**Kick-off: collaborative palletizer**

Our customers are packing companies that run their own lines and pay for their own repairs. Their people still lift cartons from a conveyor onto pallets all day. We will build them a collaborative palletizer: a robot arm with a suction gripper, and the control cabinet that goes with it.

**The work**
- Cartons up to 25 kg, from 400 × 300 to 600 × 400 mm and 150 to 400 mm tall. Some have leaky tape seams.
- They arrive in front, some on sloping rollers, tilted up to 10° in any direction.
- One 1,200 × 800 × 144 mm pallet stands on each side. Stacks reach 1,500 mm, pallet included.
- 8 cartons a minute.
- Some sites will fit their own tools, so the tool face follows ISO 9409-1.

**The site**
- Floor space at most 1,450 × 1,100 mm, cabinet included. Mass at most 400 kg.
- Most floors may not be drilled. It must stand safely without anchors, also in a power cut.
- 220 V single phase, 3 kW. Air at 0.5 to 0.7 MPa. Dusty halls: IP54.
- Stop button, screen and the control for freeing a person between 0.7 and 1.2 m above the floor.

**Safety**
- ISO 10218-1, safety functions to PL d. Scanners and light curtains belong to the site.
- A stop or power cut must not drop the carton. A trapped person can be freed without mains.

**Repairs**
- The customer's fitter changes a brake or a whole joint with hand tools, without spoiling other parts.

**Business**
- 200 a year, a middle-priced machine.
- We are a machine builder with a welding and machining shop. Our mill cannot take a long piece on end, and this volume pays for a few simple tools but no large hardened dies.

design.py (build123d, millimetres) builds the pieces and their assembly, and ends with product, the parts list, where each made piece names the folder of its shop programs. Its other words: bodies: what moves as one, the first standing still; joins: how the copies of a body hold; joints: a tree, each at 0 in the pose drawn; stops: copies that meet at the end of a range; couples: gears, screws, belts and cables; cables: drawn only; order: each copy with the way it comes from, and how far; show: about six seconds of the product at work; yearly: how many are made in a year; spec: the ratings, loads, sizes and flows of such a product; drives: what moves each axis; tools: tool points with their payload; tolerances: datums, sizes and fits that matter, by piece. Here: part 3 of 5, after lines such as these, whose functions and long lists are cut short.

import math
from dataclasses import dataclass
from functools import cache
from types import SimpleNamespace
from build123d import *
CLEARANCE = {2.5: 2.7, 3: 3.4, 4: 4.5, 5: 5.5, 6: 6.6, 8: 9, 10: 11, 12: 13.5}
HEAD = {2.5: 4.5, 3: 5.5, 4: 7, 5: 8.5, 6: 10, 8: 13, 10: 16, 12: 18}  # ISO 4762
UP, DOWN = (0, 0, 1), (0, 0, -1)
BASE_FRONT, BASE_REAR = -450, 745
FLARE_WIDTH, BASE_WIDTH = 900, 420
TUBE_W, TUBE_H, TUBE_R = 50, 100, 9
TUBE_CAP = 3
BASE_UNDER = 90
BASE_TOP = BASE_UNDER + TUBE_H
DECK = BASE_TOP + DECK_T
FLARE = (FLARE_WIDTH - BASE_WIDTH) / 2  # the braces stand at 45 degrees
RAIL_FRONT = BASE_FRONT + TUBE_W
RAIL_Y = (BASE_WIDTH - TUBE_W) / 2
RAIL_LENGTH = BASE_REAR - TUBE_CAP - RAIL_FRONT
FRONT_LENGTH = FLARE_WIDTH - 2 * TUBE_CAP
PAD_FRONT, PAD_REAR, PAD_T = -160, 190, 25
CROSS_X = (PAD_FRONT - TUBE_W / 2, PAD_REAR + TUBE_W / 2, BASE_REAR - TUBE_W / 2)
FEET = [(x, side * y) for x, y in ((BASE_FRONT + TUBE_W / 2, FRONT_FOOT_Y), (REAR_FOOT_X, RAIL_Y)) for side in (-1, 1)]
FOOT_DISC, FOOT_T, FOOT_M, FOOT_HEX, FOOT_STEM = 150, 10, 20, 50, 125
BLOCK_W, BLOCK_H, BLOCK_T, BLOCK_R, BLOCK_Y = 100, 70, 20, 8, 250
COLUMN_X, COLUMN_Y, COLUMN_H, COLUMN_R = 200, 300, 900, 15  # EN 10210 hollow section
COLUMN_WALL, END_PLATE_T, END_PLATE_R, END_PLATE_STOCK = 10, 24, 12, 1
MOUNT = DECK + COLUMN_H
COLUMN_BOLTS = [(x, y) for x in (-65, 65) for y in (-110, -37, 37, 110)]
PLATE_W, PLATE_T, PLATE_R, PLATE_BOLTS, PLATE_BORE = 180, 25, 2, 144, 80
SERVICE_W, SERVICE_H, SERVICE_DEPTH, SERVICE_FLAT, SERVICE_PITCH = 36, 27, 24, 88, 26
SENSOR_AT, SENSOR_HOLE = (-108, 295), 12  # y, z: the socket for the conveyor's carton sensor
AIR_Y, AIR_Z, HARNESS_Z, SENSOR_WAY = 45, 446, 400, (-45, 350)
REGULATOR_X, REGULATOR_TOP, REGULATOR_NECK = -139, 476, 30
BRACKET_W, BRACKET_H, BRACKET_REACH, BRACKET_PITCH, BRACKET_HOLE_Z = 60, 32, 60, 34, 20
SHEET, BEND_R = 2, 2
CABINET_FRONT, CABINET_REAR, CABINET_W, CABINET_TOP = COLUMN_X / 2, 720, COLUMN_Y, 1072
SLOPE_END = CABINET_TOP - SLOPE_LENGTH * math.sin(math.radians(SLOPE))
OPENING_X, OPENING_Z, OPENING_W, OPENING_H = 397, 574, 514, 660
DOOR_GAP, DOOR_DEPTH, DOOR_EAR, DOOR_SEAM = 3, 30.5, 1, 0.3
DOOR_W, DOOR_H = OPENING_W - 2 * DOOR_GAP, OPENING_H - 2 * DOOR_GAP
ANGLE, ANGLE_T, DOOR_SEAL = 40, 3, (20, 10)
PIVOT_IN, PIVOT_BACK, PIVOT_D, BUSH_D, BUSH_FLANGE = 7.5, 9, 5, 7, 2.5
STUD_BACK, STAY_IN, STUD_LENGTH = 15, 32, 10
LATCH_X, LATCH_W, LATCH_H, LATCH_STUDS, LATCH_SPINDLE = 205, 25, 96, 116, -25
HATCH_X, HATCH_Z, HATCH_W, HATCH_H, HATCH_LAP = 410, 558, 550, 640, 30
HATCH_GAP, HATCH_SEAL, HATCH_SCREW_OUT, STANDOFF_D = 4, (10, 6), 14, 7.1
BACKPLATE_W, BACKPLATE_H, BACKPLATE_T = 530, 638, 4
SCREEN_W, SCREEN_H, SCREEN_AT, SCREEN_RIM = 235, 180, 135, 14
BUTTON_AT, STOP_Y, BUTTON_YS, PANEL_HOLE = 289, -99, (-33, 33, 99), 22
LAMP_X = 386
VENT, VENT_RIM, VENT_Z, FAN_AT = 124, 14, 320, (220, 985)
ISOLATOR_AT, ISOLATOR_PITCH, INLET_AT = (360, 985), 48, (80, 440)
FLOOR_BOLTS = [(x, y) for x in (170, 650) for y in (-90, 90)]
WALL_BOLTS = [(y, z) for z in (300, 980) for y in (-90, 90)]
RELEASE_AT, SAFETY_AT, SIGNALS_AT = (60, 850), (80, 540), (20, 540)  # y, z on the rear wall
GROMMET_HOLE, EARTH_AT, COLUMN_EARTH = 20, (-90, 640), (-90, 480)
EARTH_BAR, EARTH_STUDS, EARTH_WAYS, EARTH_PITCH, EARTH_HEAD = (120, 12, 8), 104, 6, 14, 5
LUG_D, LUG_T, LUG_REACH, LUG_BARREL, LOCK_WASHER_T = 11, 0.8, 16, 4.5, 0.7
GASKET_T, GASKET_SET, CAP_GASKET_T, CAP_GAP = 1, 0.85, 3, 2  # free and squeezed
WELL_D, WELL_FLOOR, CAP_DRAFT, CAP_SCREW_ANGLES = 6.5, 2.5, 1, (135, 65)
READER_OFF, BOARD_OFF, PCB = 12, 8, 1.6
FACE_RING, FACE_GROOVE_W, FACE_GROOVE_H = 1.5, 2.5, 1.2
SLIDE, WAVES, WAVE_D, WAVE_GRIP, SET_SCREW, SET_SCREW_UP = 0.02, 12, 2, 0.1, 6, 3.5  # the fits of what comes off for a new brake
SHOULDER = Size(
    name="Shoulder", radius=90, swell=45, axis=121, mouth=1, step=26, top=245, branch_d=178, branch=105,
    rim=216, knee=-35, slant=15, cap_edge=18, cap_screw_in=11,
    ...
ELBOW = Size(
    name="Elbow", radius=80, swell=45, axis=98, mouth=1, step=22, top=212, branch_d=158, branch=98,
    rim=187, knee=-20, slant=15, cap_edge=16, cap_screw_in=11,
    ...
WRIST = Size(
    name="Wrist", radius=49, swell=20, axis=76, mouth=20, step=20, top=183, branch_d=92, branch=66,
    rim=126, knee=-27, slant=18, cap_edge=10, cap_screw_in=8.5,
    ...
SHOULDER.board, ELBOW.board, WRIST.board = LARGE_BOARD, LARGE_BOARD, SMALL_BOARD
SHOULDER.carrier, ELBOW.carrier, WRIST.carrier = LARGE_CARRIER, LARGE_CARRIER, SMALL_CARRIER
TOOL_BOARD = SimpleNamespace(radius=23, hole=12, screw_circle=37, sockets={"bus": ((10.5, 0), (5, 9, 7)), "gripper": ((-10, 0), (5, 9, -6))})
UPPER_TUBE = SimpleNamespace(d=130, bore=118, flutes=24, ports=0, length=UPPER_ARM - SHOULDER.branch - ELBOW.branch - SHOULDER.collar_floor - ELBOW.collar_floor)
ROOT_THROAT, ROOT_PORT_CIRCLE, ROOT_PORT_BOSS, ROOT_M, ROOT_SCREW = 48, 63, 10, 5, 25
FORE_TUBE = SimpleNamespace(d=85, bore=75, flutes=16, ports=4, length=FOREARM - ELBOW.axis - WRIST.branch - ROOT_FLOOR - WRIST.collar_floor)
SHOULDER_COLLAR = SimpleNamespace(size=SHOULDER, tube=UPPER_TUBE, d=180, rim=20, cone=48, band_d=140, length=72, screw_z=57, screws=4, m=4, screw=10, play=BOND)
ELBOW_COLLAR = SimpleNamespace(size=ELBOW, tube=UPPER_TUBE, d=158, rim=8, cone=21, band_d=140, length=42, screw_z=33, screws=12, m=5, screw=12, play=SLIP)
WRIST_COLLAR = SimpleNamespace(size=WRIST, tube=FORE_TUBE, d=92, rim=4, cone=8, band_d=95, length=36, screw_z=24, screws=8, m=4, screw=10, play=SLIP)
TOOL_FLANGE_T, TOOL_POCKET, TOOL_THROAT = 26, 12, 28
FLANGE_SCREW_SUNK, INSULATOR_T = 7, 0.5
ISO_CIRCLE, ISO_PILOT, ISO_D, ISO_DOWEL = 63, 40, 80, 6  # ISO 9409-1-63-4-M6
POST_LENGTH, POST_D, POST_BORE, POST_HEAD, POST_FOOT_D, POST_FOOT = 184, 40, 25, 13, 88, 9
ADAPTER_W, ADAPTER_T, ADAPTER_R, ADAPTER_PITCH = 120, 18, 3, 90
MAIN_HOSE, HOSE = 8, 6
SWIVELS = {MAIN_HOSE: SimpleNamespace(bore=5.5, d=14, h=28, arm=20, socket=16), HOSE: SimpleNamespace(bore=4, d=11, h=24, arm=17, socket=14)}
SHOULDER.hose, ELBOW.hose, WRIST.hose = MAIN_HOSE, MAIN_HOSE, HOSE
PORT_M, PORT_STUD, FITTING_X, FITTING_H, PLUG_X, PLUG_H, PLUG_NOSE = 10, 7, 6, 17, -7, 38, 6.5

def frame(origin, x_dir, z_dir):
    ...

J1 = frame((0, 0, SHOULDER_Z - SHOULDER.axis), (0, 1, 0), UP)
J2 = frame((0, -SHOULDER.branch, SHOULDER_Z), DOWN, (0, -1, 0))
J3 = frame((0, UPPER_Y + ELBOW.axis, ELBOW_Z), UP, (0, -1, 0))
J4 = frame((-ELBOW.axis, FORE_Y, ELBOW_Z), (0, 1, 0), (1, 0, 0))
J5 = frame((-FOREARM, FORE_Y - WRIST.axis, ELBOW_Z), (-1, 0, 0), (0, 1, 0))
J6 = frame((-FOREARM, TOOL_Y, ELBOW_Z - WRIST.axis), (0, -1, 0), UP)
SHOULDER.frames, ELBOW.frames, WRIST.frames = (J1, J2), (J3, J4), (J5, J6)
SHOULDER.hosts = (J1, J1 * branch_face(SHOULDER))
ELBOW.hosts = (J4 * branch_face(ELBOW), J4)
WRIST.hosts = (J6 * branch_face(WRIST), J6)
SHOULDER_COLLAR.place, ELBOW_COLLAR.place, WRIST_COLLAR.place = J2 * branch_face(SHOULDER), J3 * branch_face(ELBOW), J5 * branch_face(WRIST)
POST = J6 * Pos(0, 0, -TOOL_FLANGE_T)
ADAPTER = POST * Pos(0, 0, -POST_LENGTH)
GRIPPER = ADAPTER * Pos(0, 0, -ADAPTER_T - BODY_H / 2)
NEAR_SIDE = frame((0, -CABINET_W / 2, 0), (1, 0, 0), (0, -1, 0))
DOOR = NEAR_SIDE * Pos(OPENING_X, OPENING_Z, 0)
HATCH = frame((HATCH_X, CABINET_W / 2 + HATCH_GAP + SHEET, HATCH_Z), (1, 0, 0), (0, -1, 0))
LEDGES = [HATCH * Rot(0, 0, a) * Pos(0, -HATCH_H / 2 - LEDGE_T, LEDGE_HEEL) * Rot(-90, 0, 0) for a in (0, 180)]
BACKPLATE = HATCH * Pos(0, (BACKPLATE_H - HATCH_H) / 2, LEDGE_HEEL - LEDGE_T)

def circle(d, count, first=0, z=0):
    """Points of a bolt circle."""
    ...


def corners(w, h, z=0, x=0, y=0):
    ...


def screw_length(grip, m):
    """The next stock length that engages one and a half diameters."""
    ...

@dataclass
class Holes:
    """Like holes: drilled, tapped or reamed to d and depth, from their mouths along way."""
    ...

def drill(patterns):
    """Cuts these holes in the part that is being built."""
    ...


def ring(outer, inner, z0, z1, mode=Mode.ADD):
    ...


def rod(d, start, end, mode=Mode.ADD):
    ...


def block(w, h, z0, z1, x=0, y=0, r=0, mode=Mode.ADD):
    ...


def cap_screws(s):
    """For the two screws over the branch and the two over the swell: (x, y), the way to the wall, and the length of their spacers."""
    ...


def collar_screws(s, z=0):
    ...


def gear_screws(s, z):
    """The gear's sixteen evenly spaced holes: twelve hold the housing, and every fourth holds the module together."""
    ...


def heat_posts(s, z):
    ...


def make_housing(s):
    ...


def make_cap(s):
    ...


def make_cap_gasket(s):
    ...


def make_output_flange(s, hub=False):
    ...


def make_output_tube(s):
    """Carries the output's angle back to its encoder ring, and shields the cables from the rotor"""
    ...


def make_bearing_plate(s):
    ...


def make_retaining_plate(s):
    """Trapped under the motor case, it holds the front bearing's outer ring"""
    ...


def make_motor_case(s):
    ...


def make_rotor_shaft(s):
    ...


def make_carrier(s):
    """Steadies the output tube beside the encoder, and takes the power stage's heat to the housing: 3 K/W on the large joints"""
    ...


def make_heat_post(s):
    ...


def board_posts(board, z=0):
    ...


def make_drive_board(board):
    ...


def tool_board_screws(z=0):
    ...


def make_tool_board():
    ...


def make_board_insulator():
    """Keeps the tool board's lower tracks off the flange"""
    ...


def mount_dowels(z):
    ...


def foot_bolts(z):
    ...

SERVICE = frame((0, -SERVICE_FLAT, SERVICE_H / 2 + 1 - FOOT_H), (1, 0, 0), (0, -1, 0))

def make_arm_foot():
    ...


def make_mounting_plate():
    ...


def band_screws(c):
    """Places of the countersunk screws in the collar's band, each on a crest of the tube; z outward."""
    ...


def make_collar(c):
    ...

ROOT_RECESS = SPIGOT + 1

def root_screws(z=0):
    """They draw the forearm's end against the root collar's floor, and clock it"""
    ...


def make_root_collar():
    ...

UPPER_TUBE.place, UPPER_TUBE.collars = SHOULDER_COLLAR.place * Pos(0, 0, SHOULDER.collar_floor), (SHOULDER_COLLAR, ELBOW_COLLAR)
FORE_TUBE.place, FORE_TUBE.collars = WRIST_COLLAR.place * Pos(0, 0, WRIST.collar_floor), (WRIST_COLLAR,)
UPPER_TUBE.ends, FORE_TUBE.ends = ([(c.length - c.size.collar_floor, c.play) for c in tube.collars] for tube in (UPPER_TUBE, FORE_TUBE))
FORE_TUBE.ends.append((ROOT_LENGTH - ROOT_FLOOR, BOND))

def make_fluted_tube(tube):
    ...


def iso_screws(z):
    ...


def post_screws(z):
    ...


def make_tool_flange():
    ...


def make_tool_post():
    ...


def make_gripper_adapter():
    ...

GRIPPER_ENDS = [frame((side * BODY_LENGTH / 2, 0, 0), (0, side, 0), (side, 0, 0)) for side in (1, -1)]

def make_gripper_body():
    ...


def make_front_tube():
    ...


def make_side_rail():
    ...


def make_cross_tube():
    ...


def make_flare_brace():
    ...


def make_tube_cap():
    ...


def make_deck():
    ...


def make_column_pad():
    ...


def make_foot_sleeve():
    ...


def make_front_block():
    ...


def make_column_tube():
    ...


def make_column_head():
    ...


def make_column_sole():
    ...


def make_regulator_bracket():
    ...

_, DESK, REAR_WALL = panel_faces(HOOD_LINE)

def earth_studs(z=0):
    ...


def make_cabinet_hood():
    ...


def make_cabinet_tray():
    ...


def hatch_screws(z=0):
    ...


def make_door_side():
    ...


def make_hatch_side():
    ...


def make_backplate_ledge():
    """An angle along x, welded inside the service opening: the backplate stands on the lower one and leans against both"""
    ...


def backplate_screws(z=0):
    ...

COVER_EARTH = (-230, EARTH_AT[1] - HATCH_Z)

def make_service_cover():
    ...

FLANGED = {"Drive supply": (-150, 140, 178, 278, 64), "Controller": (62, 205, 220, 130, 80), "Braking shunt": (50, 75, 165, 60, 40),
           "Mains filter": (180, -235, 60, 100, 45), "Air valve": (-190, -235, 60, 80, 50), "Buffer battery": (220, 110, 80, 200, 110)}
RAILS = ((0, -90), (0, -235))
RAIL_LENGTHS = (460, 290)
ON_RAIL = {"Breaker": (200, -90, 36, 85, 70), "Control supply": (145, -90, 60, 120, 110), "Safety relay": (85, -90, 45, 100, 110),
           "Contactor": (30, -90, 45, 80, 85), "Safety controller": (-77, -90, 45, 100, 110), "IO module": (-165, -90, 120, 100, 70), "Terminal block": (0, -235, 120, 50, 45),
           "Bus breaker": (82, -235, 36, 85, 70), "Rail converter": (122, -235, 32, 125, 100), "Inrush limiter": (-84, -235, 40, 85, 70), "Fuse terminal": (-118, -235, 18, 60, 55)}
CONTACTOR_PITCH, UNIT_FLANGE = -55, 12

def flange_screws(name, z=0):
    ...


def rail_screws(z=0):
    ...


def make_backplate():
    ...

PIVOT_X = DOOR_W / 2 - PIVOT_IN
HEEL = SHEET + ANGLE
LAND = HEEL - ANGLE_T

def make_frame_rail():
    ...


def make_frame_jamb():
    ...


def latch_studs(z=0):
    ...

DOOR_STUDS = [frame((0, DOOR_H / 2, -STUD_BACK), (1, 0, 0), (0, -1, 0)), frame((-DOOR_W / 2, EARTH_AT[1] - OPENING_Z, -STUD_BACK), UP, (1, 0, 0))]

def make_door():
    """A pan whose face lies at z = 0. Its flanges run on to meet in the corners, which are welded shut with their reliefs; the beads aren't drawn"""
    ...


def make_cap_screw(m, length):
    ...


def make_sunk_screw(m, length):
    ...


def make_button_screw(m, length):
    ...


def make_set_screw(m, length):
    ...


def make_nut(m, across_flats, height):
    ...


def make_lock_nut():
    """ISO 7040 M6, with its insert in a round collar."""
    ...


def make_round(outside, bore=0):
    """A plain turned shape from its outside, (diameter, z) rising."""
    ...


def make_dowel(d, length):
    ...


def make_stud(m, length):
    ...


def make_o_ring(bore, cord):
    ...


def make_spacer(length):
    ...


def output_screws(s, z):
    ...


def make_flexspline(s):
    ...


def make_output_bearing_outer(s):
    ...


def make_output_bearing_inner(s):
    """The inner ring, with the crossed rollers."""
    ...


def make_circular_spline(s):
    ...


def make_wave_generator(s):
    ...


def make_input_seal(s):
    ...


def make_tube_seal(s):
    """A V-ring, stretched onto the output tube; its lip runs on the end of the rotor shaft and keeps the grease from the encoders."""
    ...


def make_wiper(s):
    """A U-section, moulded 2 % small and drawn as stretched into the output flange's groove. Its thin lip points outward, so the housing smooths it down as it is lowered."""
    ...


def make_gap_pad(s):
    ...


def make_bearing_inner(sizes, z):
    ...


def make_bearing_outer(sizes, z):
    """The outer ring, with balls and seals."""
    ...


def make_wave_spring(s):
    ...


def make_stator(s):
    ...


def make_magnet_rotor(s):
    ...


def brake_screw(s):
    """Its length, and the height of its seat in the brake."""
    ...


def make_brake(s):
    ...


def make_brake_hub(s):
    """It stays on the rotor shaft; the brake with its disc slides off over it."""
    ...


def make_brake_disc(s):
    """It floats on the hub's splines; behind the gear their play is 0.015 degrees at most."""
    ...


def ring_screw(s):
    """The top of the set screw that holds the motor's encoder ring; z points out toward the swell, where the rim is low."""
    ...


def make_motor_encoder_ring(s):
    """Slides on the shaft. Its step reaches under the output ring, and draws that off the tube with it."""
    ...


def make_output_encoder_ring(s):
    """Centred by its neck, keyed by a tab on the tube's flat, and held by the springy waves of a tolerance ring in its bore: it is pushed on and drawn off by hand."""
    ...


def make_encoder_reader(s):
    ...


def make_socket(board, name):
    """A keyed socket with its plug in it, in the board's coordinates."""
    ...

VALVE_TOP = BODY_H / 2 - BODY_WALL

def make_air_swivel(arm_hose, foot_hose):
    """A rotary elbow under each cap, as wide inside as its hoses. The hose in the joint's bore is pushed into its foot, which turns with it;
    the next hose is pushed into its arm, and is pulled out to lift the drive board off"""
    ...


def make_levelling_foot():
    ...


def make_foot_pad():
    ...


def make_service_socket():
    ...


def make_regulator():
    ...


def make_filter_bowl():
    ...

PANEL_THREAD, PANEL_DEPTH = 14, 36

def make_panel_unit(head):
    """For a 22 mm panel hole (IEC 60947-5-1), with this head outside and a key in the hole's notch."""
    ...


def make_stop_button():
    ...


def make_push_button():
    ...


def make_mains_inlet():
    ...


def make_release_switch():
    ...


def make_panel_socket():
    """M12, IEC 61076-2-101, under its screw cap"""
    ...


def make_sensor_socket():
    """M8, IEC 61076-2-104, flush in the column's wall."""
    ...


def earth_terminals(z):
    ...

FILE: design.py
def make_earth_lug():
    with BuildPart() as lug:
        ring(LUG_D, CLEARANCE[6], 0, LUG_T)
        block(LUG_REACH - LUG_D / 2 + 1, LUG_BARREL - 1, 0, LUG_T, x=(LUG_REACH + LUG_D / 2 - 1) / 2)
        rod(LUG_BARREL, (LUG_REACH - 6, 0, LUG_BARREL / 2), (LUG_REACH, 0, LUG_BARREL / 2))
    return lug.part


def make_earth_bar():
    """One screw with a captive spring washer for each protective conductor, EN 60204-1"""
    length, width, height = EARTH_BAR
    with BuildPart() as bar:
        block(length, width, 0, height)
        drill([Holes("studs", earth_studs(), UP, CLEARANCE[6], height)])
        for x, y, z in earth_terminals(height):
            rod(HEAD[5] + 1, (x, y, z), (x, y, z + EARTH_HEAD))
    return bar.part


def make_signal_lamp():
    with BuildPart() as lamp:
        add(make_panel_unit([(30, 0), (30, 8)]))
        with Locations((0, 0, 8)):
            Sphere(14, arc_size1=0, align=None)
    return lamp.part


ISOLATOR_DEPTH, ISOLATOR_PLATE, ISOLATOR_THREAD = 55, 8, 8


def isolator_screws(z):
    return corners(ISOLATOR_PITCH, ISOLATOR_PITCH, z)


def make_isolator_handle():
    with BuildPart() as handle:
        ring(PANEL_HOLE, 0, -PANEL_THREAD, 0)
        block(64, 64, 0, ISOLATOR_PLATE, r=5)
        ring(50, 0, ISOLATOR_PLATE, 18)
        block(56, 12, 18, 32, r=3)
        drill([Holes("screws", isolator_screws(0), UP, CLEARANCE[4], ISOLATOR_PLATE)])
    return handle.part


def make_isolator():
    with BuildPart() as switch:
        block(60, 60, -ISOLATOR_DEPTH, -SHEET, r=3)
        ring(PANEL_HOLE + 0.2, 0, -PANEL_THREAD - 2, -SHEET, Mode.SUBTRACT)
        drill([Holes("screws", isolator_screws(-SHEET), DOWN, 4, ISOLATOR_THREAD, "tap")])
    return switch.part


BEZEL, SCREEN_DEPTH, FAN_DEPTH, OUTLET_DEPTH = 7, 35, 50, 12


def bezel_screws(w, h, rim, z=0):
    return corners(w - rim, h - rim, z)


def bezel(w, h, rim, depth):
    block(w, h, 0, BEZEL, r=5)
    block(w - 2 * rim - 1, h - 2 * rim - 1, -depth, 0, r=3)
    drill([Holes("screws", bezel_screws(w, h, rim), UP, 4, BEZEL - 1, "tap")])


def make_touch_screen():
    with BuildPart() as screen:
        bezel(SCREEN_H, SCREEN_W, SCREEN_RIM, SCREEN_DEPTH)
        block(SCREEN_H - 50, SCREEN_W - 50, BEZEL - 1, BEZEL, mode=Mode.SUBTRACT)
    return screen.part


def make_filter_vent(depth):
    with BuildPart() as vent:
        bezel(VENT, VENT, VENT_RIM, depth)
        ring(VENT - 2 * VENT_RIM - 8, 0, -depth, 2, Mode.SUBTRACT)
        for k in range(-4, 5):
            block(5, VENT - 2 * VENT_RIM - 6, 1, BEZEL, x=10 * k, mode=Mode.SUBTRACT)
    return vent.part

def make_flanged_unit(name):
    x, y, w, h, depth = FLANGED[name]
    with BuildPart() as unit:
        block(w, h, 0, depth, r=2)
        block(w, h + 2 * UNIT_FLANGE, 0, 2)
        block(w - 16, 14, depth, depth + 6, y=12 - h / 2)  # terminals
        drill([Holes("screws", [(px - x, py - y, 0) for px, py, _ in flange_screws(name)], UP, CLEARANCE[4], 2)])
        for k in range(h // 30):
            block(w - 24, 4, depth - 2, depth, y=h / 2 - 14 - 14 * k, mode=Mode.SUBTRACT)
    return unit.part


DIN_W, DIN_H = 35, 7.5  # EN 60715 top-hat rail


def make_din_rail(length):
    with BuildPart() as rail:
        block(length, DIN_W - 8, 0, DIN_H)
        block(length, DIN_W, DIN_H - 1, DIN_H)
        block(length, DIN_W - 10, 1, DIN_H, mode=Mode.SUBTRACT)
        drill([Holes("screws", [(side * (length / 2 - 8), 0, 0) for side in (-1, 1)], UP, CLEARANCE[4], 1)])
    return rail.part


def make_rail_unit(name):
    _, _, w, h, depth = ON_RAIL[name]
    with BuildPart() as unit:
        block(w, h, DIN_H, DIN_H + depth - 15)
        block(w, min(45, h - 30), DIN_H, DIN_H + depth)
        for side in (-1, 1):  # the two catches
            block(w, 1.2, DIN_H - 3, DIN_H, y=side * (DIN_W / 2 + 0.7))
            block(w, 1.8, DIN_H - 3, DIN_H - 1, y=side * (DIN_W / 2 + 0.4))
    return unit.part


def make_frame_seal(w, h, section, z):
    """A strip, laid round inside w x h"""
    wide, thick = section
    with BuildPart() as seal:
        block(w, h, z, z + thick)
        block(w - 2 * wide, h - 2 * wide, z, z + thick, mode=Mode.SUBTRACT)
    return seal.part


def make_latch():
    with BuildPart() as latch:
        block(LATCH_W, LATCH_H, 1 - HEEL, 2, LATCH_X, r=1)
        block(LATCH_W, LATCH_STUDS + 14, -SHEET - 3, -SHEET, LATCH_X, r=3)
        block(LATCH_W - 6, 44, -12, 2, LATCH_X, 20, 2, Mode.SUBTRACT)  # finger pull
        rod(14.2, (LATCH_X, LATCH_SPINDLE, -HEEL), (LATCH_X, LATCH_SPINDLE, 2), Mode.SUBTRACT)
        drill([Holes("studs", latch_studs(-SHEET), DOWN, CLEARANCE[4], 3)])
    return latch.part


def make_latch_cam():
    with BuildPart() as cam:
        with BuildSketch(Plane.XY.offset(-HEEL - 4)):
            with Locations((LATCH_X + 18, LATCH_SPINDLE)):
                Rectangle(60, 24)
        extrude(amount=4, taper=65)  # the tongue's edges are ramps that draw the door in
        rod(14, (LATCH_X, LATCH_SPINDLE, -HEEL - 4), (LATCH_X, LATCH_SPINDLE, 1))
        block(2, 9, -4, 1, LATCH_X, LATCH_SPINDLE, mode=Mode.SUBTRACT)  # key slot
    return cam.part


def make_hinge_bush():
    return make_round([(10, -BUSH_FLANGE), (10, 0), (BUSH_D + 0.06, 0), (BUSH_D + 0.06, 4, 0.3)], PIVOT_D + 0.1)


# Diameter and place of what each grommet grips: the air line and the service lead, the arm's cable and its hose, the sensor's lead
AIR_LANES, HARNESS_LANES, SENSOR_LANES = ((8, -3), (4, 5)), ((9, 4.3), (MAIN_HOSE, -4.8)), ((4, 0),)


def make_grommet(lanes):
    with BuildPart() as grommet:
        add(make_round([(GROMMET_HOLE + 4, -SHEET - 2), (GROMMET_HOLE + 4, -SHEET), (GROMMET_HOLE, -SHEET), (GROMMET_HOLE, 0), (GROMMET_HOLE + 1.5, 0), (GROMMET_HOLE - 1, 3)]))
        drill([Holes("lane", [(x, 0, 3)], DOWN, d, SHEET + 5) for d, x in lanes])
    return grommet.part


# ================================================================ where the copies go
FLIP = Rot(180, 0, 0)
HERE = [Location()]


def spots(points, turned=Location()):
    return [Pos(*p) * turned for p in points]


def fit(piece, frames, places=HERE):
    return [outer * inner * piece for outer in frames for inner in places]


def output_screw_length(s):
    return screw_length(s.ring_top, s.m)


def gear_screw_length(s, seat):
    """As long as the output screws wherever the bearing's thread takes that length, so that the bench has fewer lengths to mix up."""
    least, common = screw_length(seat - s.ring_top, s.m), output_screw_length(s)
    return common if least < common < seat - s.hat_top - s.m else least


HUB_SCREW = screw_length(WRIST.ring_top - WRIST.flange_t, WRIST.m)
FLANGE_SCREW = screw_length(TOOL_FLANGE_T - FLANGE_SCREW_SUNK, WRIST.collar_m)


def collar_screw_length(s):
    return 2 * s.collar_floor


def case_seat(s):
    return s.web_z - s.m - 0.5


def spacer_spots(s, pair):
    return spots([(x, y, s.well_z - WELL_FLOOR - length) for (x, y), _, length in cap_screws(s)[2 * pair:2 * pair + 2]])


def spacer_length(s, pair):
    return cap_screws(s)[2 * pair][2]


def carrier_seat_z(s):
    return s.carrier_top - s.carrier.sunk


def carrier_screw_length(s):
    return screw_length(carrier_seat_z(s) - s.web_top, s.carrier.m)


def on_board(s):
    return [Pos(0, 0, s.board_z)]


TUBE_Z = BASE_UNDER + TUBE_H / 2
BRACE_OFF = TUBE_W / 2 / math.sqrt(2)
TOOL_PCB = J6 * Pos(0, 0, INSULATOR_T - TOOL_POCKET)
REGULATOR = Pos(REGULATOR_X, 0, REGULATOR_TOP)
SCREEN, STOP_BUTTON = DESK * Pos(SCREEN_AT, 0, 0), DESK * Pos(BUTTON_AT, STOP_Y, 0)
BUTTONS = [DESK * Pos(BUTTON_AT, y, 0) for y in BUTTON_YS]
LAMP = Pos(LAMP_X, 0, CABINET_TOP)
INLET, RELEASE, SAFETY_SOCKET, SIGNAL_SOCKET, OUTLET_VENT = (REAR_WALL * Pos(SLOPE_END - z, y, 0) for y, z in (INLET_AT, RELEASE_AT, SAFETY_AT, SIGNALS_AT, (0, VENT_Z)))
SENSOR_SOCKET = frame((-COLUMN_X / 2, *SENSOR_AT), UP, (-1, 0, 0))
FAN, ISOLATOR = (frame((x, CABINET_W / 2, z), DOWN, (0, 1, 0)) for x, z in (FAN_AT, ISOLATOR_AT))
PANEL_UNITS = [STOP_BUTTON, *BUTTONS, LAMP, INLET, RELEASE, SAFETY_SOCKET, SIGNAL_SOCKET]
EARTH = frame((CABINET_FRONT, *EARTH_AT), UP, (1, 0, 0))
COLUMN_BOND = frame((CABINET_FRONT + SHEET, *COLUMN_EARTH), UP, (1, 0, 0))
EARTH_LUG = COLUMN_BOND * Pos(0, 0, LOCK_WASHER_T)
PIVOTS = [DOOR * frame((-PIVOT_X, side * DOOR_H / 2, -PIVOT_BACK), (1, 0, 0), (0, -side, 0)) for side in (-1, 1)]
STAY_STUD = DOOR * Pos(0, OPENING_H / 2 + ANGLE_T - STAY_IN, -HEEL)
FOOT_PLACES = [Pos(x, y, 0) * Rot(0, 0, 180 * (x < 0)) for x, y in FEET]
GRIPPER_FITTING, GRIPPER_PLUG = (GRIPPER * Pos(x, 0, VALVE_TOP) for x in (FITTING_X, PLUG_X))
COVERS = [GRIPPER * end * Pos(0, 0, GASKET_SET) for end in GRIPPER_ENDS]


def lane(s, side):
    """Cable (-1) and hose (+1) lie side by side in a joint's bore."""
    return side * max(s.cable_bore / 5, 4.2)


def swivel_spot(s):
    return Pos(0, lane(s, 1), s.top - s.cap_wall - 1 - SWIVELS[s.hose].h)


def on_backplate(name):
    return [BACKPLATE * Pos(*{**FLANGED, **ON_RAIL}[name][:2], 0)]


if __name__ == "__main__":
    assembly = Compound(children=[
        Pos(BASE_FRONT + TUBE_W / 2, 0, TUBE_Z) * Rot(0, 0, 90) * make_front_tube(),  # Front tube-1
        *fit(make_side_rail(), spots([(RAIL_FRONT + RAIL_LENGTH / 2, side * RAIL_Y, TUBE_Z) for side in (-1, 1)])),  # Side rail
        *fit(make_cross_tube(), spots([(x, 0, TUBE_Z) for x in CROSS_X], Rot(0, 0, 90))),  # Cross tube
        *fit(make_flare_brace(), [Pos(RAIL_FRONT + FLARE / 2 - BRACE_OFF, side * ((BASE_WIDTH + FLARE) / 2 - BRACE_OFF), TUBE_Z) * Rot(0, 0, 90 + side * 45) for side in (-1, 1)]),  # Flare brace
        *fit(make_tube_cap(), [*(frame((BASE_FRONT + TUBE_W / 2, side * FRONT_LENGTH / 2, TUBE_Z), (1, 0, 0), (0, side, 0)) for side in (-1, 1)),
                               *(frame((BASE_REAR - TUBE_CAP, side * RAIL_Y, TUBE_Z), (0, 1, 0), (1, 0, 0)) for side in (-1, 1))]),  # Tube cap
        Pos(0, 0, BASE_TOP - PAD_T) * make_column_pad(),  # Column pad-1
        Pos(0, 0, BASE_TOP) * make_deck(),  # Deck-1
        *fit(make_foot_sleeve(), spots([(x, y, BASE_UNDER) for x, y in FEET])),  # Foot sleeve
        *fit(make_front_block(), [frame((BASE_FRONT, side * BLOCK_Y, BASE_UNDER + BLOCK_H / 2), (0, -1, 0), (-1, 0, 0)) for side in (-1, 1)]),  # Front block
        *fit(make_levelling_foot(), FOOT_PLACES),  # Levelling foot
        *fit(make_foot_pad(), FOOT_PLACES),  # Foot pad
        *fit(make_nut(FOOT_M, 30, 18), spots([(x, y, BASE_UNDER) for x, y in FEET], FLIP)),  # Foot locknut
        Pos(0, 0, DECK) * make_column_tube(),  # Column tube-1
        Pos(0, 0, DECK) * make_column_sole(),  # Column sole-1
        Pos(0, 0, MOUNT - END_PLATE_T) * make_column_head(),  # Column head-1
        *fit(make_cap_screw(12, 50), spots([(x, y, BASE_TOP - PAD_T) for x, y in COLUMN_BOLTS], FLIP)),  # Column bolt
        Pos(-COLUMN_X / 2, 0, REGULATOR_TOP) * make_regulator_bracket(),  # Regulator bracket-1
        *fit(make_cap_screw(5, 10), spots([(-COLUMN_X / 2 - SHEET, side * BRACKET_PITCH / 2, REGULATOR_TOP + BRACKET_HOLE_Z) for side in (-1, 1)], Rot(0, -90, 0))),  # Bracket screw
        REGULATOR * make_regulator(),  # Regulator-1
        REGULATOR * make_filter_bowl(),  # Filter bowl-1
        REGULATOR * Pos(0, 0, SHEET) * make_nut(REGULATOR_NECK, 36, 7),  # Regulator nut-1
        make_cabinet_tray(),  # Cabinet tray-1
        make_cabinet_hood(),  # Cabinet hood-1
        NEAR_SIDE * Pos(0, 0, -SHEET) * make_door_side(),  # Door side-1
        NEAR_SIDE * Pos(0, 0, -CABINET_W) * make_hatch_side(),  # Hatch side-1
        *fit(make_frame_rail(), [DOOR * Rot(0, 0, a) * Pos(0, -OPENING_H / 2 - ANGLE_T, -HEEL) for a in (0, 180)]),  # Frame rail
        *fit(make_frame_jamb(), [DOOR * Rot(0, 0, a) * Pos(0, -OPENING_W / 2 - ANGLE_T, -HEEL) for a in (90, 270)]),  # Frame jamb
        DOOR * make_frame_seal(OPENING_W - 1, OPENING_H - 1, DOOR_SEAL, -LAND),  # Door seal-1
        STAY_STUD * make_stud(4, STUD_LENGTH),  # Stay stud-1
        STAY_STUD * Pos(0, 0, ANGLE_T) * make_nut(4, 7, 3.2),  # Stay nut-1
        DOOR * make_door(),  # Door-1
        *fit(make_hinge_bush(), PIVOTS),  # Hinge bush
        *fit(make_dowel(PIVOT_D, 12), PIVOTS, [Pos(0, 0, -DOOR_GAP - ANGLE_T - 1)]),  # Hinge pin
        DOOR * make_latch(),  # Latch-1
        DOOR * make_latch_cam(),  # Latch cam-1
        *fit(make_stud(4, 12), [DOOR], spots(latch_studs(), FLIP)),  # Latch stud
        *fit(make_nut(4, 7, 3.2), [DOOR], spots(latch_studs(-SHEET - 3), FLIP)),  # Latch nut
        *fit(make_stud(4, STUD_LENGTH), [DOOR], DOOR_STUDS),  # Door stud
        *fit(make_nut(4, 7, 3.2), [DOOR], [place * Pos(0, 0, SHEET) for place in DOOR_STUDS]),  # Door nut
        *fit(make_button_screw(5, 8), spots([(x, y, DECK + SHEET) for x, y in FLOOR_BOLTS])),  # Floor bolt
        *fit(make_cap_screw(8, 12), spots([(CABINET_FRONT + SHEET, y, z) for y, z in WALL_BOLTS], Rot(0, 90, 0))),  # Wall bolt
        frame((CABINET_FRONT, AIR_Y, AIR_Z), UP, (-1, 0, 0)) * make_grommet(AIR_LANES),  # Air grommet-1
        frame((CABINET_FRONT, 0, HARNESS_Z), (0, 1, 0), (-1, 0, 0)) * make_grommet(HARNESS_LANES),  # Harness grommet-1
        frame((CABINET_FRONT, *SENSOR_WAY), UP, (-1, 0, 0)) * make_grommet(SENSOR_LANES),  # Sensor grommet-1
        SENSOR_SOCKET * make_sensor_socket(),  # Sensor socket-1
        *fit(make_stud(6, 20), [EARTH], spots(earth_studs())),  # Earth stud
        EARTH * Pos(0, 0, SHEET) * make_earth_bar(),  # Earth bar-1
        *fit(make_lock_nut(), [EARTH], spots(earth_studs(SHEET + EARTH_BAR[2]))),  # Earth nut
        COLUMN_BOND * make_round([(LUG_D, 0), (LUG_D, LOCK_WASHER_T)], 6.4),  # Earth lock washer-1
        EARTH_LUG * make_earth_lug(),  # Earth lug-1
        EARTH_LUG * Pos(0, 0, LUG_T) * make_cap_screw(6, 12),  # Column earth screw-1
        SCREEN * make_touch_screen(),  # Touch screen-1
        STOP_BUTTON * make_stop_button(),  # Stop button-1
        *fit(make_push_button(), BUTTONS),  # Push button
        LAMP * make_signal_lamp(),  # Signal lamp-1
        INLET * make_mains_inlet(),  # Mains inlet-1
        RELEASE * make_release_switch(),  # Release switch-1
        SAFETY_SOCKET * make_panel_socket(),  # Safety socket-1
        SIGNAL_SOCKET * make_panel_socket(),  # Line socket-1
        *fit(make_nut(PANEL_HOLE, 27, 5), PANEL_UNITS, [Pos(0, 0, -SHEET) * FLIP]),  # Panel nut
        ISOLATOR * make_isolator_handle(),  # Isolator handle-1
        ISOLATOR * make_isolator(),  # Isolator-1
        *fit(make_button_screw(4, 16), [ISOLATOR], spots(isolator_screws(ISOLATOR_PLATE))),  # Isolator screw
        FAN * make_filter_vent(FAN_DEPTH),  # Filter fan-1
        OUTLET_VENT * make_filter_vent(OUTLET_DEPTH),  # Outlet vent-1
        *fit(make_button_screw(4, 6), [SCREEN], spots(bezel_screws(SCREEN_H, SCREEN_W, SCREEN_RIM, -SHEET), FLIP)),  # Screen screw
        *fit(make_button_screw(4, 6), [FAN, OUTLET_VENT], spots(bezel_screws(VENT, VENT, VENT_RIM, -SHEET), FLIP)),  # Vent screw
        *fit(make_round([(STANDOFF_D, 0), (STANDOFF_D, SHEET + HATCH_GAP)], 5), [HATCH], spots(hatch_screws(2 * SHEET + HATCH_GAP), FLIP)),  # Hatch standoff
        HATCH * make_service_cover(),  # Service cover-1
        HATCH * make_frame_seal(HATCH_W + 2 * HATCH_LAP - 2, HATCH_H + 2 * HATCH_LAP - 2, HATCH_SEAL, SHEET),  # Hatch seal-1
        *fit(make_button_screw(5, 8), [HATCH], spots(hatch_screws(), FLIP)),  # Hatch screw
        HATCH * Pos(*COVER_EARTH) * make_stud(4, STUD_LENGTH),  # Cover stud-1
        HATCH * Pos(*COVER_EARTH, SHEET) * make_nut(4, 7, 3.2),  # Cover nut-1
        *fit(make_backplate_ledge(), LEDGES),  # Backplate ledge
        BACKPLATE * make_backplate(),  # Backplate-1
        *fit(make_button_screw(5, 10), [BACKPLATE], spots(backplate_screws(-BACKPLATE_T), FLIP)),  # Backplate screw
        *fit(make_din_rail(RAIL_LENGTHS[0]), [BACKPLATE * Pos(*RAILS[0])]),  # Long DIN rail
        *fit(make_din_rail(RAIL_LENGTHS[1]), [BACKPLATE * Pos(*RAILS[1])]),  # Short DIN rail
        *fit(make_button_screw(4, 6), [BACKPLATE], spots(rail_screws(1))),  # Rail screw
        *fit(make_button_screw(4, 6), [BACKPLATE], spots([p for name in FLANGED for p in flange_screws(name, 2)])),  # Unit screw
        *fit(make_flanged_unit("Drive supply"), on_backplate("Drive supply")),  # Drive supply
        *fit(make_flanged_unit("Controller"), on_backplate("Controller")),  # Controller
        *fit(make_flanged_unit("Braking shunt"), on_backplate("Braking shunt")),  # Braking shunt
        *fit(make_flanged_unit("Mains filter"), on_backplate("Mains filter")),  # Mains filter
        *fit(make_flanged_unit("Air valve"), on_backplate("Air valve")),  # Air valve
        *fit(make_flanged_unit("Buffer battery"), on_backplate("Buffer battery")),  # Buffer battery
        *fit(make_rail_unit("Breaker"), on_backplate("Breaker")),  # Breaker
        *fit(make_rail_unit("Control supply"), on_backplate("Control supply")),  # Control supply
        *fit(make_rail_unit("Safety relay"), on_backplate("Safety relay")),  # Safety relay
        *fit(make_rail_unit("IO module"), on_backplate("IO module")),  # IO module
        *fit(make_rail_unit("Terminal block"), on_backplate("Terminal block")),  # Terminal block
        *fit(make_rail_unit("Bus breaker"), on_backplate("Bus breaker")),  # Bus breaker
        *fit(make_rail_unit("Rail converter"), on_backplate("Rail converter")),  # Rail converter
        *fit(make_rail_unit("Safety controller"), on_backplate("Safety controller")),  # Safety controller
        *fit(make_rail_unit("Inrush limiter"), on_backplate("Inrush limiter")),  # Inrush limiter
        *fit(make_rail_unit("Fuse terminal"), on_backplate("Fuse terminal")),  # Fuse terminal
        *fit(make_rail_unit("Contactor"), on_backplate("Contactor"), [Location(), Pos(CONTACTOR_PITCH, 0, 0)]),  # Contactor
        Pos(0, 0, MOUNT) * make_mounting_plate(),  # Mounting plate-1
        *fit(make_dowel(8, 45), spots(mount_dowels(MOUNT - 10))),  # Mount dowel
        *fit(make_cap_screw(12, 35), spots(corners(PLATE_BOLTS, PLATE_BOLTS, MOUNT + PLATE_T - 12.5))),  # Mount bolt
        J1 * make_arm_foot(),  # Arm foot-1
        *fit(make_cap_screw(10, 30), spots(foot_bolts(MOUNT + 11), FLIP)),  # Foot bolt
        J1 * SERVICE * make_service_socket(),  # Service socket-1
        *fit(make_cap_screw(3, 10), [J1 * SERVICE], spots([(side * SERVICE_PITCH / 2, 0, 5) for side in (-1, 1)])),  # Socket screw
        *fit(make_housing(SHOULDER), SHOULDER.frames),  # Shoulder housing
        *fit(make_cap(SHOULDER), SHOULDER.frames),  # Shoulder cap
        *fit(make_cap_gasket(SHOULDER), SHOULDER.frames),  # Shoulder cap gasket
        *fit(make_output_flange(SHOULDER), SHOULDER.hosts),  # Shoulder output flange
        *fit(make_output_tube(SHOULDER), SHOULDER.frames),  # Shoulder output tube
        *fit(make_bearing_plate(SHOULDER), SHOULDER.frames),  # Shoulder bearing plate
        *fit(make_retaining_plate(SHOULDER), SHOULDER.frames),  # Shoulder retaining plate
        *fit(make_motor_case(SHOULDER), SHOULDER.frames),  # Shoulder motor case
        *fit(make_rotor_shaft(SHOULDER), SHOULDER.frames),  # Shoulder rotor shaft
        *fit(make_drive_board(SHOULDER.board), SHOULDER.frames, on_board(SHOULDER)),  # Shoulder drive board
        *fit(make_flexspline(SHOULDER), SHOULDER.frames),  # Shoulder flexspline
        *fit(make_circular_spline(SHOULDER), SHOULDER.frames),  # Shoulder circular spline
        *fit(make_wave_generator(SHOULDER), SHOULDER.frames),  # Shoulder wave generator
        *fit(make_output_bearing_outer(SHOULDER), SHOULDER.frames),  # Shoulder output bearing outer ring
        *fit(make_output_bearing_inner(SHOULDER), SHOULDER.frames),  # Shoulder output bearing inner ring
        *fit(make_input_seal(SHOULDER), SHOULDER.frames),  # Shoulder input seal
        *fit(make_tube_seal(SHOULDER), SHOULDER.frames),  # Shoulder tube seal
        *fit(make_bearing_inner(SHOULDER.front, SHOULDER.front_z), SHOULDER.frames),  # Shoulder front bearing inner ring
        *fit(make_bearing_outer(SHOULDER.front, SHOULDER.front_z), SHOULDER.frames),  # Shoulder front bearing outer ring
        *fit(make_bearing_inner(SHOULDER.rear, SHOULDER.rear_z), SHOULDER.frames),  # Shoulder rear bearing inner ring
        *fit(make_bearing_outer(SHOULDER.rear, SHOULDER.rear_z), SHOULDER.frames),  # Shoulder rear bearing outer ring
        *fit(make_wave_spring(SHOULDER), SHOULDER.frames),  # Shoulder wave spring
        *fit(make_stator(SHOULDER), SHOULDER.frames),  # Shoulder stator
        *fit(make_magnet_rotor(SHOULDER), SHOULDER.frames),  # Shoulder magnet rotor
        J1 * make_brake(SHOULDER),  # Base brake-1
        J1 * make_brake_disc(SHOULDER),  # Base brake disc-1
        J2 * make_brake(SHOULDER),  # Shoulder brake-1
        J2 * make_brake_disc(SHOULDER),  # Shoulder brake disc-1
        *fit(make_motor_encoder_ring(SHOULDER), SHOULDER.frames),  # Shoulder motor encoder ring
        *fit(make_set_screw(3, SET_SCREW), SHOULDER.frames, [ring_screw(SHOULDER)]),  # Shoulder ring screw
        *fit(make_brake_hub(SHOULDER), SHOULDER.frames),  # Shoulder brake hub
        *fit(make_output_encoder_ring(SHOULDER), SHOULDER.frames),  # Shoulder output encoder ring
        *fit(make_encoder_reader(SHOULDER), SHOULDER.frames),  # Shoulder encoder reader
        *fit(make_bearing_inner(SHOULDER.tip, SHOULDER.carrier_z), SHOULDER.frames),  # Shoulder tube bearing inner ring
        *fit(make_bearing_outer(SHOULDER.tip, SHOULDER.carrier_z), SHOULDER.frames),  # Shoulder tube bearing outer ring
        *fit(make_heat_post(SHOULDER), SHOULDER.frames, spots(heat_posts(SHOULDER, SHOULDER.web_top))),  # Shoulder heat post
        *fit(make_carrier(SHOULDER), SHOULDER.frames),  # Shoulder carrier
        *fit(make_cap_screw(SHOULDER.carrier.m, carrier_screw_length(SHOULDER)), SHOULDER.frames, spots(heat_posts(SHOULDER, carrier_seat_z(SHOULDER)))),  # Shoulder carrier screw
        *fit(make_gap_pad(SHOULDER), SHOULDER.frames),  # Shoulder gap pad
        *fit(make_socket(SHOULDER.board, "bore"), SHOULDER.frames, on_board(SHOULDER)),  # Shoulder bore socket
        *fit(make_socket(SHOULDER.board, "branch"), SHOULDER.frames, on_board(SHOULDER)),  # Shoulder branch socket
        *fit(make_socket(SHOULDER.board, "signal"), SHOULDER.frames, on_board(SHOULDER)),  # Shoulder signal socket
        *fit(make_socket(SHOULDER.board, "motor"), SHOULDER.frames, on_board(SHOULDER)),  # Shoulder motor socket
        *fit(make_socket(SHOULDER.board, "brake"), SHOULDER.frames, on_board(SHOULDER)),  # Shoulder brake socket
        *fit(make_socket(SHOULDER.board, "encoder"), SHOULDER.frames, on_board(SHOULDER)),  # Shoulder encoder socket
        *fit(make_wiper(SHOULDER), SHOULDER.frames),  # Shoulder wiper ring
        *fit(make_o_ring(SHOULDER.face_ring_d - FACE_RING, FACE_RING), SHOULDER.frames, [Pos(0, 0, SHOULDER.flange_t - FACE_GROOVE_H / 2)]),  # Shoulder grease O-ring
        *fit(make_dowel(SHOULDER.dowel, 2 * SHOULDER.dowel), [*SHOULDER.hosts, SHOULDER_COLLAR.place], spots(circle(SHOULDER.collar_circle, 1, 0, -SHOULDER.dowel))),  # Shoulder dowel
        *fit(make_cap_screw(SHOULDER.m, output_screw_length(SHOULDER)), SHOULDER.frames, spots(output_screws(SHOULDER, SHOULDER.ring_top))),  # Shoulder output screw
        *fit(make_cap_screw(SHOULDER.m, gear_screw_length(SHOULDER, SHOULDER.web_top)), SHOULDER.frames, spots(gear_screws(SHOULDER, SHOULDER.web_top)[0])),  # Shoulder web screw
        *fit(make_cap_screw(SHOULDER.m, gear_screw_length(SHOULDER, case_seat(SHOULDER))), SHOULDER.frames, spots(gear_screws(SHOULDER, case_seat(SHOULDER))[1])),  # Shoulder case screw
        *fit(make_cap_screw(SHOULDER.brake_m, brake_screw(SHOULDER)[0]), SHOULDER.frames, spots(circle(SHOULDER.brake_circle, 3, 0, brake_screw(SHOULDER)[1]))),  # Shoulder brake screw
        *fit(make_spacer(READER_OFF), SHOULDER.frames, spots(board_posts(SHOULDER, SHOULDER.brake_top))),  # Shoulder reader spacer
        *fit(make_spacer(BOARD_OFF), SHOULDER.frames, spots(board_posts(SHOULDER, SHOULDER.reader_z + PCB))),  # Shoulder board spacer
        *fit(make_cap_screw(3, 6), SHOULDER.frames, spots(board_posts(SHOULDER, SHOULDER.board_z + PCB))),  # Shoulder board screw
        *fit(make_spacer(spacer_length(SHOULDER, 0)), SHOULDER.frames, spacer_spots(SHOULDER, 0)),  # Shoulder short cap spacer
        *fit(make_spacer(spacer_length(SHOULDER, 1)), SHOULDER.frames, spacer_spots(SHOULDER, 1)),  # Shoulder long cap spacer
        *fit(make_cap_screw(3, 8), SHOULDER.frames, spots([(*at, SHOULDER.well_z) for at, _, _ in cap_screws(SHOULDER)])),  # Shoulder cap screw
        SHOULDER_COLLAR.place * make_collar(SHOULDER_COLLAR),  # Shoulder collar-1
        *fit(make_cap_screw(SHOULDER.collar_m, collar_screw_length(SHOULDER)), [SHOULDER_COLLAR.place], spots(collar_screws(SHOULDER, SHOULDER.collar_floor))),  # Shoulder collar screw
        *fit(make_sunk_screw(SHOULDER_COLLAR.m, SHOULDER_COLLAR.screw), [SHOULDER_COLLAR.place], [place * Pos(0, 0, -0.1) for place in band_screws(SHOULDER_COLLAR)]),  # Shoulder band screw
        *fit(make_housing(ELBOW), ELBOW.frames),  # Elbow housing

        *fit(make_cap(ELBOW), ELBOW.frames),  # Elbow cap
        *fit(make_cap_gasket(ELBOW), ELBOW.frames),  # Elbow cap gasket
        *fit(make_output_flange(ELBOW), ELBOW.hosts),  # Elbow output flange
        *fit(make_output_tube(ELBOW), ELBOW.frames),  # Elbow output tube
        *fit(make_bearing_plate(ELBOW), ELBOW.frames),  # Elbow bearing plate
        *fit(make_retaining_plate(ELBOW), ELBOW.frames),  # Elbow retaining plate
        *fit(make_motor_case(ELBOW), ELBOW.frames),  # Elbow motor case
        *fit(make_rotor_shaft(ELBOW), ELBOW.frames),  # Elbow rotor shaft
        *fit(make_drive_board(ELBOW.board), ELBOW.frames, on_board(ELBOW)),  # Elbow drive board
        *fit(make_flexspline(ELBOW), ELBOW.frames),  # Elbow flexspline
        *fit(make_circular_spline(ELBOW), ELBOW.frames),  # Elbow circular spline
        *fit(make_wave_generator(ELBOW), ELBOW.frames),  # Elbow wave generator
        *fit(make_output_bearing_outer(ELBOW), ELBOW.frames),  # Elbow output bearing outer ring
        *fit(make_output_bearing_inner(ELBOW), ELBOW.frames),  # Elbow output bearing inner ring
        *fit(make_input_seal(ELBOW), ELBOW.frames),  # Elbow input seal
        *fit(make_tube_seal(ELBOW), ELBOW.frames),  # Elbow tube seal
        *fit(make_bearing_inner(ELBOW.front, ELBOW.front_z), ELBOW.frames),  # Elbow front bearing inner ring
        *fit(make_bearing_outer(ELBOW.front, ELBOW.front_z), ELBOW.frames),  # Elbow front bearing outer ring
        *fit(make_bearing_inner(ELBOW.rear, ELBOW.rear_z), ELBOW.frames),  # Elbow rear bearing inner ring
        *fit(make_bearing_outer(ELBOW.rear, ELBOW.rear_z), ELBOW.frames),  # Elbow rear bearing outer ring
        *fit(make_wave_spring(ELBOW), ELBOW.frames),  # Elbow wave spring
        *fit(make_stator(ELBOW), ELBOW.frames),  # Elbow stator
        *fit(make_magnet_rotor(ELBOW), ELBOW.frames),  # Elbow magnet rotor
        *fit(make_brake(ELBOW), ELBOW.frames),  # Elbow brake
        *fit(make_brake_disc(ELBOW), ELBOW.frames),  # Elbow brake disc
        *fit(make_motor_encoder_ring(ELBOW), ELBOW.frames),  # Elbow motor encoder ring
        *fit(make_set_screw(3, SET_SCREW), ELBOW.frames, [ring_screw(ELBOW)]),  # Elbow ring screw
        *fit(make_brake_hub(ELBOW), ELBOW.frames),  # Elbow brake hub
        *fit(make_output_encoder_ring(ELBOW), ELBOW.frames),  # Elbow output encoder ring
        *fit(make_encoder_reader(ELBOW), ELBOW.frames),  # Elbow encoder reader
        *fit(make_bearing_inner(ELBOW.tip, ELBOW.carrier_z), ELBOW.frames),  # Elbow tube bearing inner ring
        *fit(make_bearing_outer(ELBOW.tip, ELBOW.carrier_z), ELBOW.frames),  # Elbow tube bearing outer ring
        *fit(make_heat_post(ELBOW), ELBOW.frames, spots(heat_posts(ELBOW, ELBOW.web_top))),  # Elbow heat post
        *fit(make_carrier(ELBOW), ELBOW.frames),  # Elbow carrier
        *fit(make_cap_screw(ELBOW.carrier.m, carrier_screw_length(ELBOW)), ELBOW.frames, spots(heat_posts(ELBOW, carrier_seat_z(ELBOW)))),  # Elbow carrier screw
        *fit(make_gap_pad(ELBOW), ELBOW.frames),  # Elbow gap pad
        *fit(make_socket(ELBOW.board, "bore"), ELBOW.frames, on_board(ELBOW)),  # Elbow bore socket
        *fit(make_socket(ELBOW.board, "branch"), ELBOW.frames, on_board(ELBOW)),  # Elbow branch socket
        *fit(make_socket(ELBOW.board, "signal"), ELBOW.frames, on_board(ELBOW)),  # Elbow signal socket
        *fit(make_socket(ELBOW.board, "motor"), ELBOW.frames, on_board(ELBOW)),  # Elbow motor socket
        *fit(make_socket(ELBOW.board, "brake"), ELBOW.frames, on_board(ELBOW)),  # Elbow brake socket
        *fit(make_socket(ELBOW.board, "encoder"), ELBOW.frames, on_board(ELBOW)),  # Elbow encoder socket
        *fit(make_wiper(ELBOW), ELBOW.frames),  # Elbow wiper ring
        *fit(make_o_ring(ELBOW.face_ring_d - FACE_RING, FACE_RING), ELBOW.frames, [Pos(0, 0, ELBOW.flange_t - FACE_GROOVE_H / 2)]),  # Elbow grease O-ring
        *fit(make_dowel(ELBOW.dowel, 2 * ELBOW.dowel), [*ELBOW.hosts, ELBOW_COLLAR.place], spots(circle(ELBOW.collar_circle, 1, 0, -ELBOW.dowel))),  # Elbow dowel
        *fit(make_cap_screw(ELBOW.m, output_screw_length(ELBOW)), ELBOW.frames, spots(output_screws(ELBOW, ELBOW.ring_top))),  # Elbow output screw
        *fit(make_cap_screw(ELBOW.m, gear_screw_length(ELBOW, ELBOW.web_top)), ELBOW.frames, spots(gear_screws(ELBOW, ELBOW.web_top)[0])),  # Elbow web screw
        *fit(make_cap_screw(ELBOW.m, gear_screw_length(ELBOW, case_seat(ELBOW))), ELBOW.frames, spots(gear_screws(ELBOW, case_seat(ELBOW))[1])),  # Elbow case screw
        *fit(make_cap_screw(ELBOW.brake_m, brake_screw(ELBOW)[0]), ELBOW.frames, spots(circle(ELBOW.brake_circle, 3, 0, brake_screw(ELBOW)[1]))),  # Elbow brake screw
        *fit(make_spacer(READER_OFF), ELBOW.frames, spots(board_posts(ELBOW, ELBOW.brake_top))),  # Elbow reader spacer
        *fit(make_spacer(BOARD_OFF), ELBOW.frames, spots(board_posts(ELBOW, ELBOW.reader_z + PCB))),  # Elbow board spacer
        *fit(make_cap_screw(3, 6), ELBOW.frames, spots(board_posts(ELBOW, ELBOW.board_z + PCB))),  # Elbow board screw
        *fit(make_spacer(spacer_length(ELBOW, 0)), ELBOW.frames, spacer_spots(ELBOW, 0)),  # Elbow short cap spacer
        *fit(make_spacer(spacer_length(ELBOW, 1)), ELBOW.frames, spacer_spots(ELBOW, 1)),  # Elbow long cap spacer
        *fit(make_cap_screw(3, 8), ELBOW.frames, spots([(*at, ELBOW.well_z) for at, _, _ in cap_screws(ELBOW)])),  # Elbow cap screw
        ELBOW_COLLAR.place * make_collar(ELBOW_COLLAR),  # Elbow collar-1
        *fit(make_cap_screw(ELBOW.collar_m, collar_screw_length(ELBOW)), [ELBOW_COLLAR.place], spots(collar_screws(ELBOW, ELBOW.collar_floor))),  # Elbow collar screw
        *fit(make_sunk_screw(ELBOW_COLLAR.m, ELBOW_COLLAR.screw), [ELBOW_COLLAR.place], [place * Pos(0, 0, -0.1) for place in band_screws(ELBOW_COLLAR)]),  # Elbow band screw
        *fit(make_housing(WRIST), WRIST.frames),  # Wrist housing
        *fit(make_cap(WRIST), WRIST.frames),  # Wrist cap
        *fit(make_cap_gasket(WRIST), WRIST.frames),  # Wrist cap gasket
        WRIST.hosts[0] * make_output_flange(WRIST),  # Wrist output flange-1
        J6 * make_output_flange(WRIST, hub=True),  # Tool hub-1
        *fit(make_output_tube(WRIST), WRIST.frames),  # Wrist output tube
        *fit(make_bearing_plate(WRIST), WRIST.frames),  # Wrist bearing plate
        *fit(make_retaining_plate(WRIST), WRIST.frames),  # Wrist retaining plate
        *fit(make_motor_case(WRIST), WRIST.frames),  # Wrist motor case
        *fit(make_rotor_shaft(WRIST), WRIST.frames),  # Wrist rotor shaft
        *fit(make_drive_board(WRIST.board), WRIST.frames, on_board(WRIST)),  # Wrist drive board
        *fit(make_flexspline(WRIST), WRIST.frames),  # Wrist flexspline
        *fit(make_circular_spline(WRIST), WRIST.frames),  # Wrist circular spline
        *fit(make_wave_generator(WRIST), WRIST.frames),  # Wrist wave generator
        *fit(make_output_bearing_outer(WRIST), WRIST.frames),  # Wrist output bearing outer ring
        *fit(make_output_bearing_inner(WRIST), WRIST.frames),  # Wrist output bearing inner ring
        *fit(make_input_seal(WRIST), WRIST.frames),  # Wrist input seal
        *fit(make_tube_seal(WRIST), WRIST.frames),  # Wrist tube seal
        *fit(make_bearing_inner(WRIST.front, WRIST.front_z), WRIST.frames),  # Wrist front bearing inner ring
        *fit(make_bearing_outer(WRIST.front, WRIST.front_z), WRIST.frames),  # Wrist front bearing outer ring
        *fit(make_bearing_inner(WRIST.rear, WRIST.rear_z), WRIST.frames),  # Wrist rear bearing inner ring
        *fit(make_bearing_outer(WRIST.rear, WRIST.rear_z), WRIST.frames),  # Wrist rear bearing outer ring
        *fit(make_wave_spring(WRIST), WRIST.frames),  # Wrist wave spring
        *fit(make_stator(WRIST), WRIST.frames),  # Wrist stator
        *fit(make_magnet_rotor(WRIST), WRIST.frames),  # Wrist magnet rotor
        *fit(make_brake(WRIST), WRIST.frames),  # Wrist brake
        *fit(make_brake_disc(WRIST), WRIST.frames),  # Wrist brake disc
        *fit(make_motor_encoder_ring(WRIST), WRIST.frames),  # Wrist motor encoder ring
        *fit(make_set_screw(3, SET_SCREW), WRIST.frames, [ring_screw(WRIST)]),  # Wrist ring screw
        *fit(make_brake_hub(WRIST), WRIST.frames),  # Wrist brake hub
        *fit(make_output_encoder_ring(WRIST), WRIST.frames),  # Wrist output encoder ring
        *fit(make_encoder_reader(WRIST), WRIST.frames),  # Wrist encoder reader
        *fit(make_bearing_inner(WRIST.tip, WRIST.carrier_z), WRIST.frames),  # Wrist tube bearing inner ring
        *fit(make_bearing_outer(WRIST.tip, WRIST.carrier_z), WRIST.frames),  # Wrist tube bearing outer ring
        *fit(make_heat_post(WRIST), WRIST.frames, spots(heat_posts(WRIST, WRIST.web_top))),  # Wrist heat post
        *fit(make_carrier(WRIST), WRIST.frames),  # Wrist carrier
        *fit(make_cap_screw(WRIST.carrier.m, carrier_screw_length(WRIST)), WRIST.frames, spots(heat_posts(WRIST, carrier_seat_z(WRIST)))),  # Wrist carrier screw
        *fit(make_gap_pad(WRIST), WRIST.frames),  # Wrist gap pad
        *fit(make_socket(WRIST.board, "bore"), WRIST.frames, on_board(WRIST)),  # Wrist bore socket
        *fit(make_socket(WRIST.board, "branch"), WRIST.frames, on_board(WRIST)),  # Wrist branch socket
        *fit(make_socket(WRIST.board, "signal"), WRIST.frames, on_board(WRIST)),  # Wrist signal socket
        *fit(make_socket(WRIST.board, "motor"), WRIST.frames, on_board(WRIST)),  # Wrist motor socket
        *fit(make_socket(WRIST.board, "brake"), WRIST.frames, on_board(WRIST)),  # Wrist brake socket
        *fit(make_socket(WRIST.board, "encoder"), WRIST.frames, on_board(WRIST)),  # Wrist encoder socket
        *fit(make_wiper(WRIST), WRIST.frames),  # Wrist wiper ring
        *fit(make_o_ring(WRIST.face_ring_d - FACE_RING, FACE_RING), WRIST.frames, [Pos(0, 0, WRIST.flange_t - FACE_GROOVE_H / 2)]),  # Wrist grease O-ring
        *fit(make_dowel(WRIST.dowel, 2 * WRIST.dowel), [*WRIST.hosts, WRIST_COLLAR.place], spots(circle(WRIST.collar_circle, 1, 0, -WRIST.dowel))),  # Wrist dowel
        *fit(make_cap_screw(WRIST.m, output_screw_length(WRIST)), [J5], spots(output_screws(WRIST, WRIST.ring_top))),  # Wrist output screw
        *fit(make_cap_screw(WRIST.m, HUB_SCREW), [J6], spots(output_screws(WRIST, WRIST.ring_top))),  # Tool hub screw
        *fit(make_cap_screw(WRIST.m, gear_screw_length(WRIST, WRIST.web_top)), WRIST.frames, spots(gear_screws(WRIST, WRIST.web_top)[0])),  # Wrist web screw
        *fit(make_cap_screw(WRIST.m, gear_screw_length(WRIST, case_seat(WRIST))), WRIST.frames, spots(gear_screws(WRIST, case_seat(WRIST))[1])),  # Wrist case screw
        *fit(make_cap_screw(WRIST.brake_m, brake_screw(WRIST)[0]), WRIST.frames, spots(circle(WRIST.brake_circle, 3, 0, brake_screw(WRIST)[1]))),  # Wrist brake screw
        *fit(make_spacer(READER_OFF), WRIST.frames, spots(board_posts(WRIST, WRIST.brake_top))),  # Wrist reader spacer
        *fit(make_spacer(BOARD_OFF), WRIST.frames, spots(board_posts(WRIST, WRIST.reader_z + PCB))),  # Wrist board spacer
        *fit(make_cap_screw(3, 6), WRIST.frames, spots(board_posts(WRIST, WRIST.board_z + PCB))),  # Wrist board screw
        *fit(make_spacer(spacer_length(WRIST, 0)), WRIST.frames, spacer_spots(WRIST, 0)),  # Wrist short cap spacer
        *fit(make_spacer(spacer_length(WRIST, 1)), WRIST.frames, spacer_spots(WRIST, 1)),  # Wrist long cap spacer
        *fit(make_cap_screw(3, 8), WRIST.frames, spots([(*at, WRIST.well_z) for at, _, _ in cap_screws(WRIST)])),  # Wrist cap screw
        WRIST_COLLAR.place * make_collar(WRIST_COLLAR),  # Wrist collar-1
        *fit(make_cap_screw(WRIST.collar_m, collar_screw_length(WRIST)), [WRIST_COLLAR.place], spots(collar_screws(WRIST, WRIST.collar_floor))),  # Wrist collar screw
        *fit(make_sunk_screw(WRIST_COLLAR.m, WRIST_COLLAR.screw), [WRIST_COLLAR.place], [place * Pos(0, 0, -0.1) for place in band_screws(WRIST_COLLAR)]),  # Wrist band screw
        UPPER_TUBE.place * make_fluted_tube(UPPER_TUBE),  # Upper arm tube-1
        FORE_TUBE.place * make_fluted_tube(FORE_TUBE),  # Forearm tube-1
        J4 * make_root_collar(),  # Root collar-1
        *fit(make_sunk_screw(ROOT_M, ROOT_SCREW), [J4], spots(root_screws(-ROOT_RECESS - 0.1))),  # Root screw
        *fit(make_air_swivel(MAIN_HOSE, MAIN_HOSE), [J1 * swivel_spot(SHOULDER), J2 * swivel_spot(SHOULDER), J3 * swivel_spot(ELBOW)]),  # Large air swivel
        J4 * swivel_spot(ELBOW) * make_air_swivel(MAIN_HOSE, HOSE),  # Reducing air swivel-1
        *fit(make_air_swivel(HOSE, HOSE), WRIST.frames, [swivel_spot(WRIST)]),  # Air swivel
        J6 * make_tool_flange(),  # Tool flange-1
        *fit(make_cap_screw(WRIST.collar_m, FLANGE_SCREW), [POST], spots(collar_screws(WRIST, FLANGE_SCREW_SUNK), FLIP)),  # Flange screw
        TOOL_PCB * Pos(0, 0, -INSULATOR_T) * make_board_insulator(),  # Board insulator-1
        TOOL_PCB * make_tool_board(),  # Tool board-1
        TOOL_PCB * make_socket(TOOL_BOARD, "bus"),  # Tool bus socket-1
        TOOL_PCB * make_socket(TOOL_BOARD, "gripper"),  # Tool gripper socket-1
        *fit(make_cap_screw(2.5, 6), [TOOL_PCB], spots(tool_board_screws(PCB))),  # Tool board screw
        *fit(make_dowel(ISO_DOWEL, 14), [POST], spots(circle(ISO_CIRCLE, 1, 0, -7))),  # Tool dowel
        POST * make_tool_post(),  # Tool post-1
        *fit(make_cap_screw(6, 25), [POST], spots(iso_screws(-POST_HEAD), FLIP)),  # Tool screw
        ADAPTER * make_gripper_adapter(),  # Gripper adapter-1
        *fit(make_cap_screw(6, 20), [ADAPTER], spots(post_screws(7 - ADAPTER_T), FLIP)),  # Adapter screw
        GRIPPER * make_gripper_body(),  # Gripper body-1
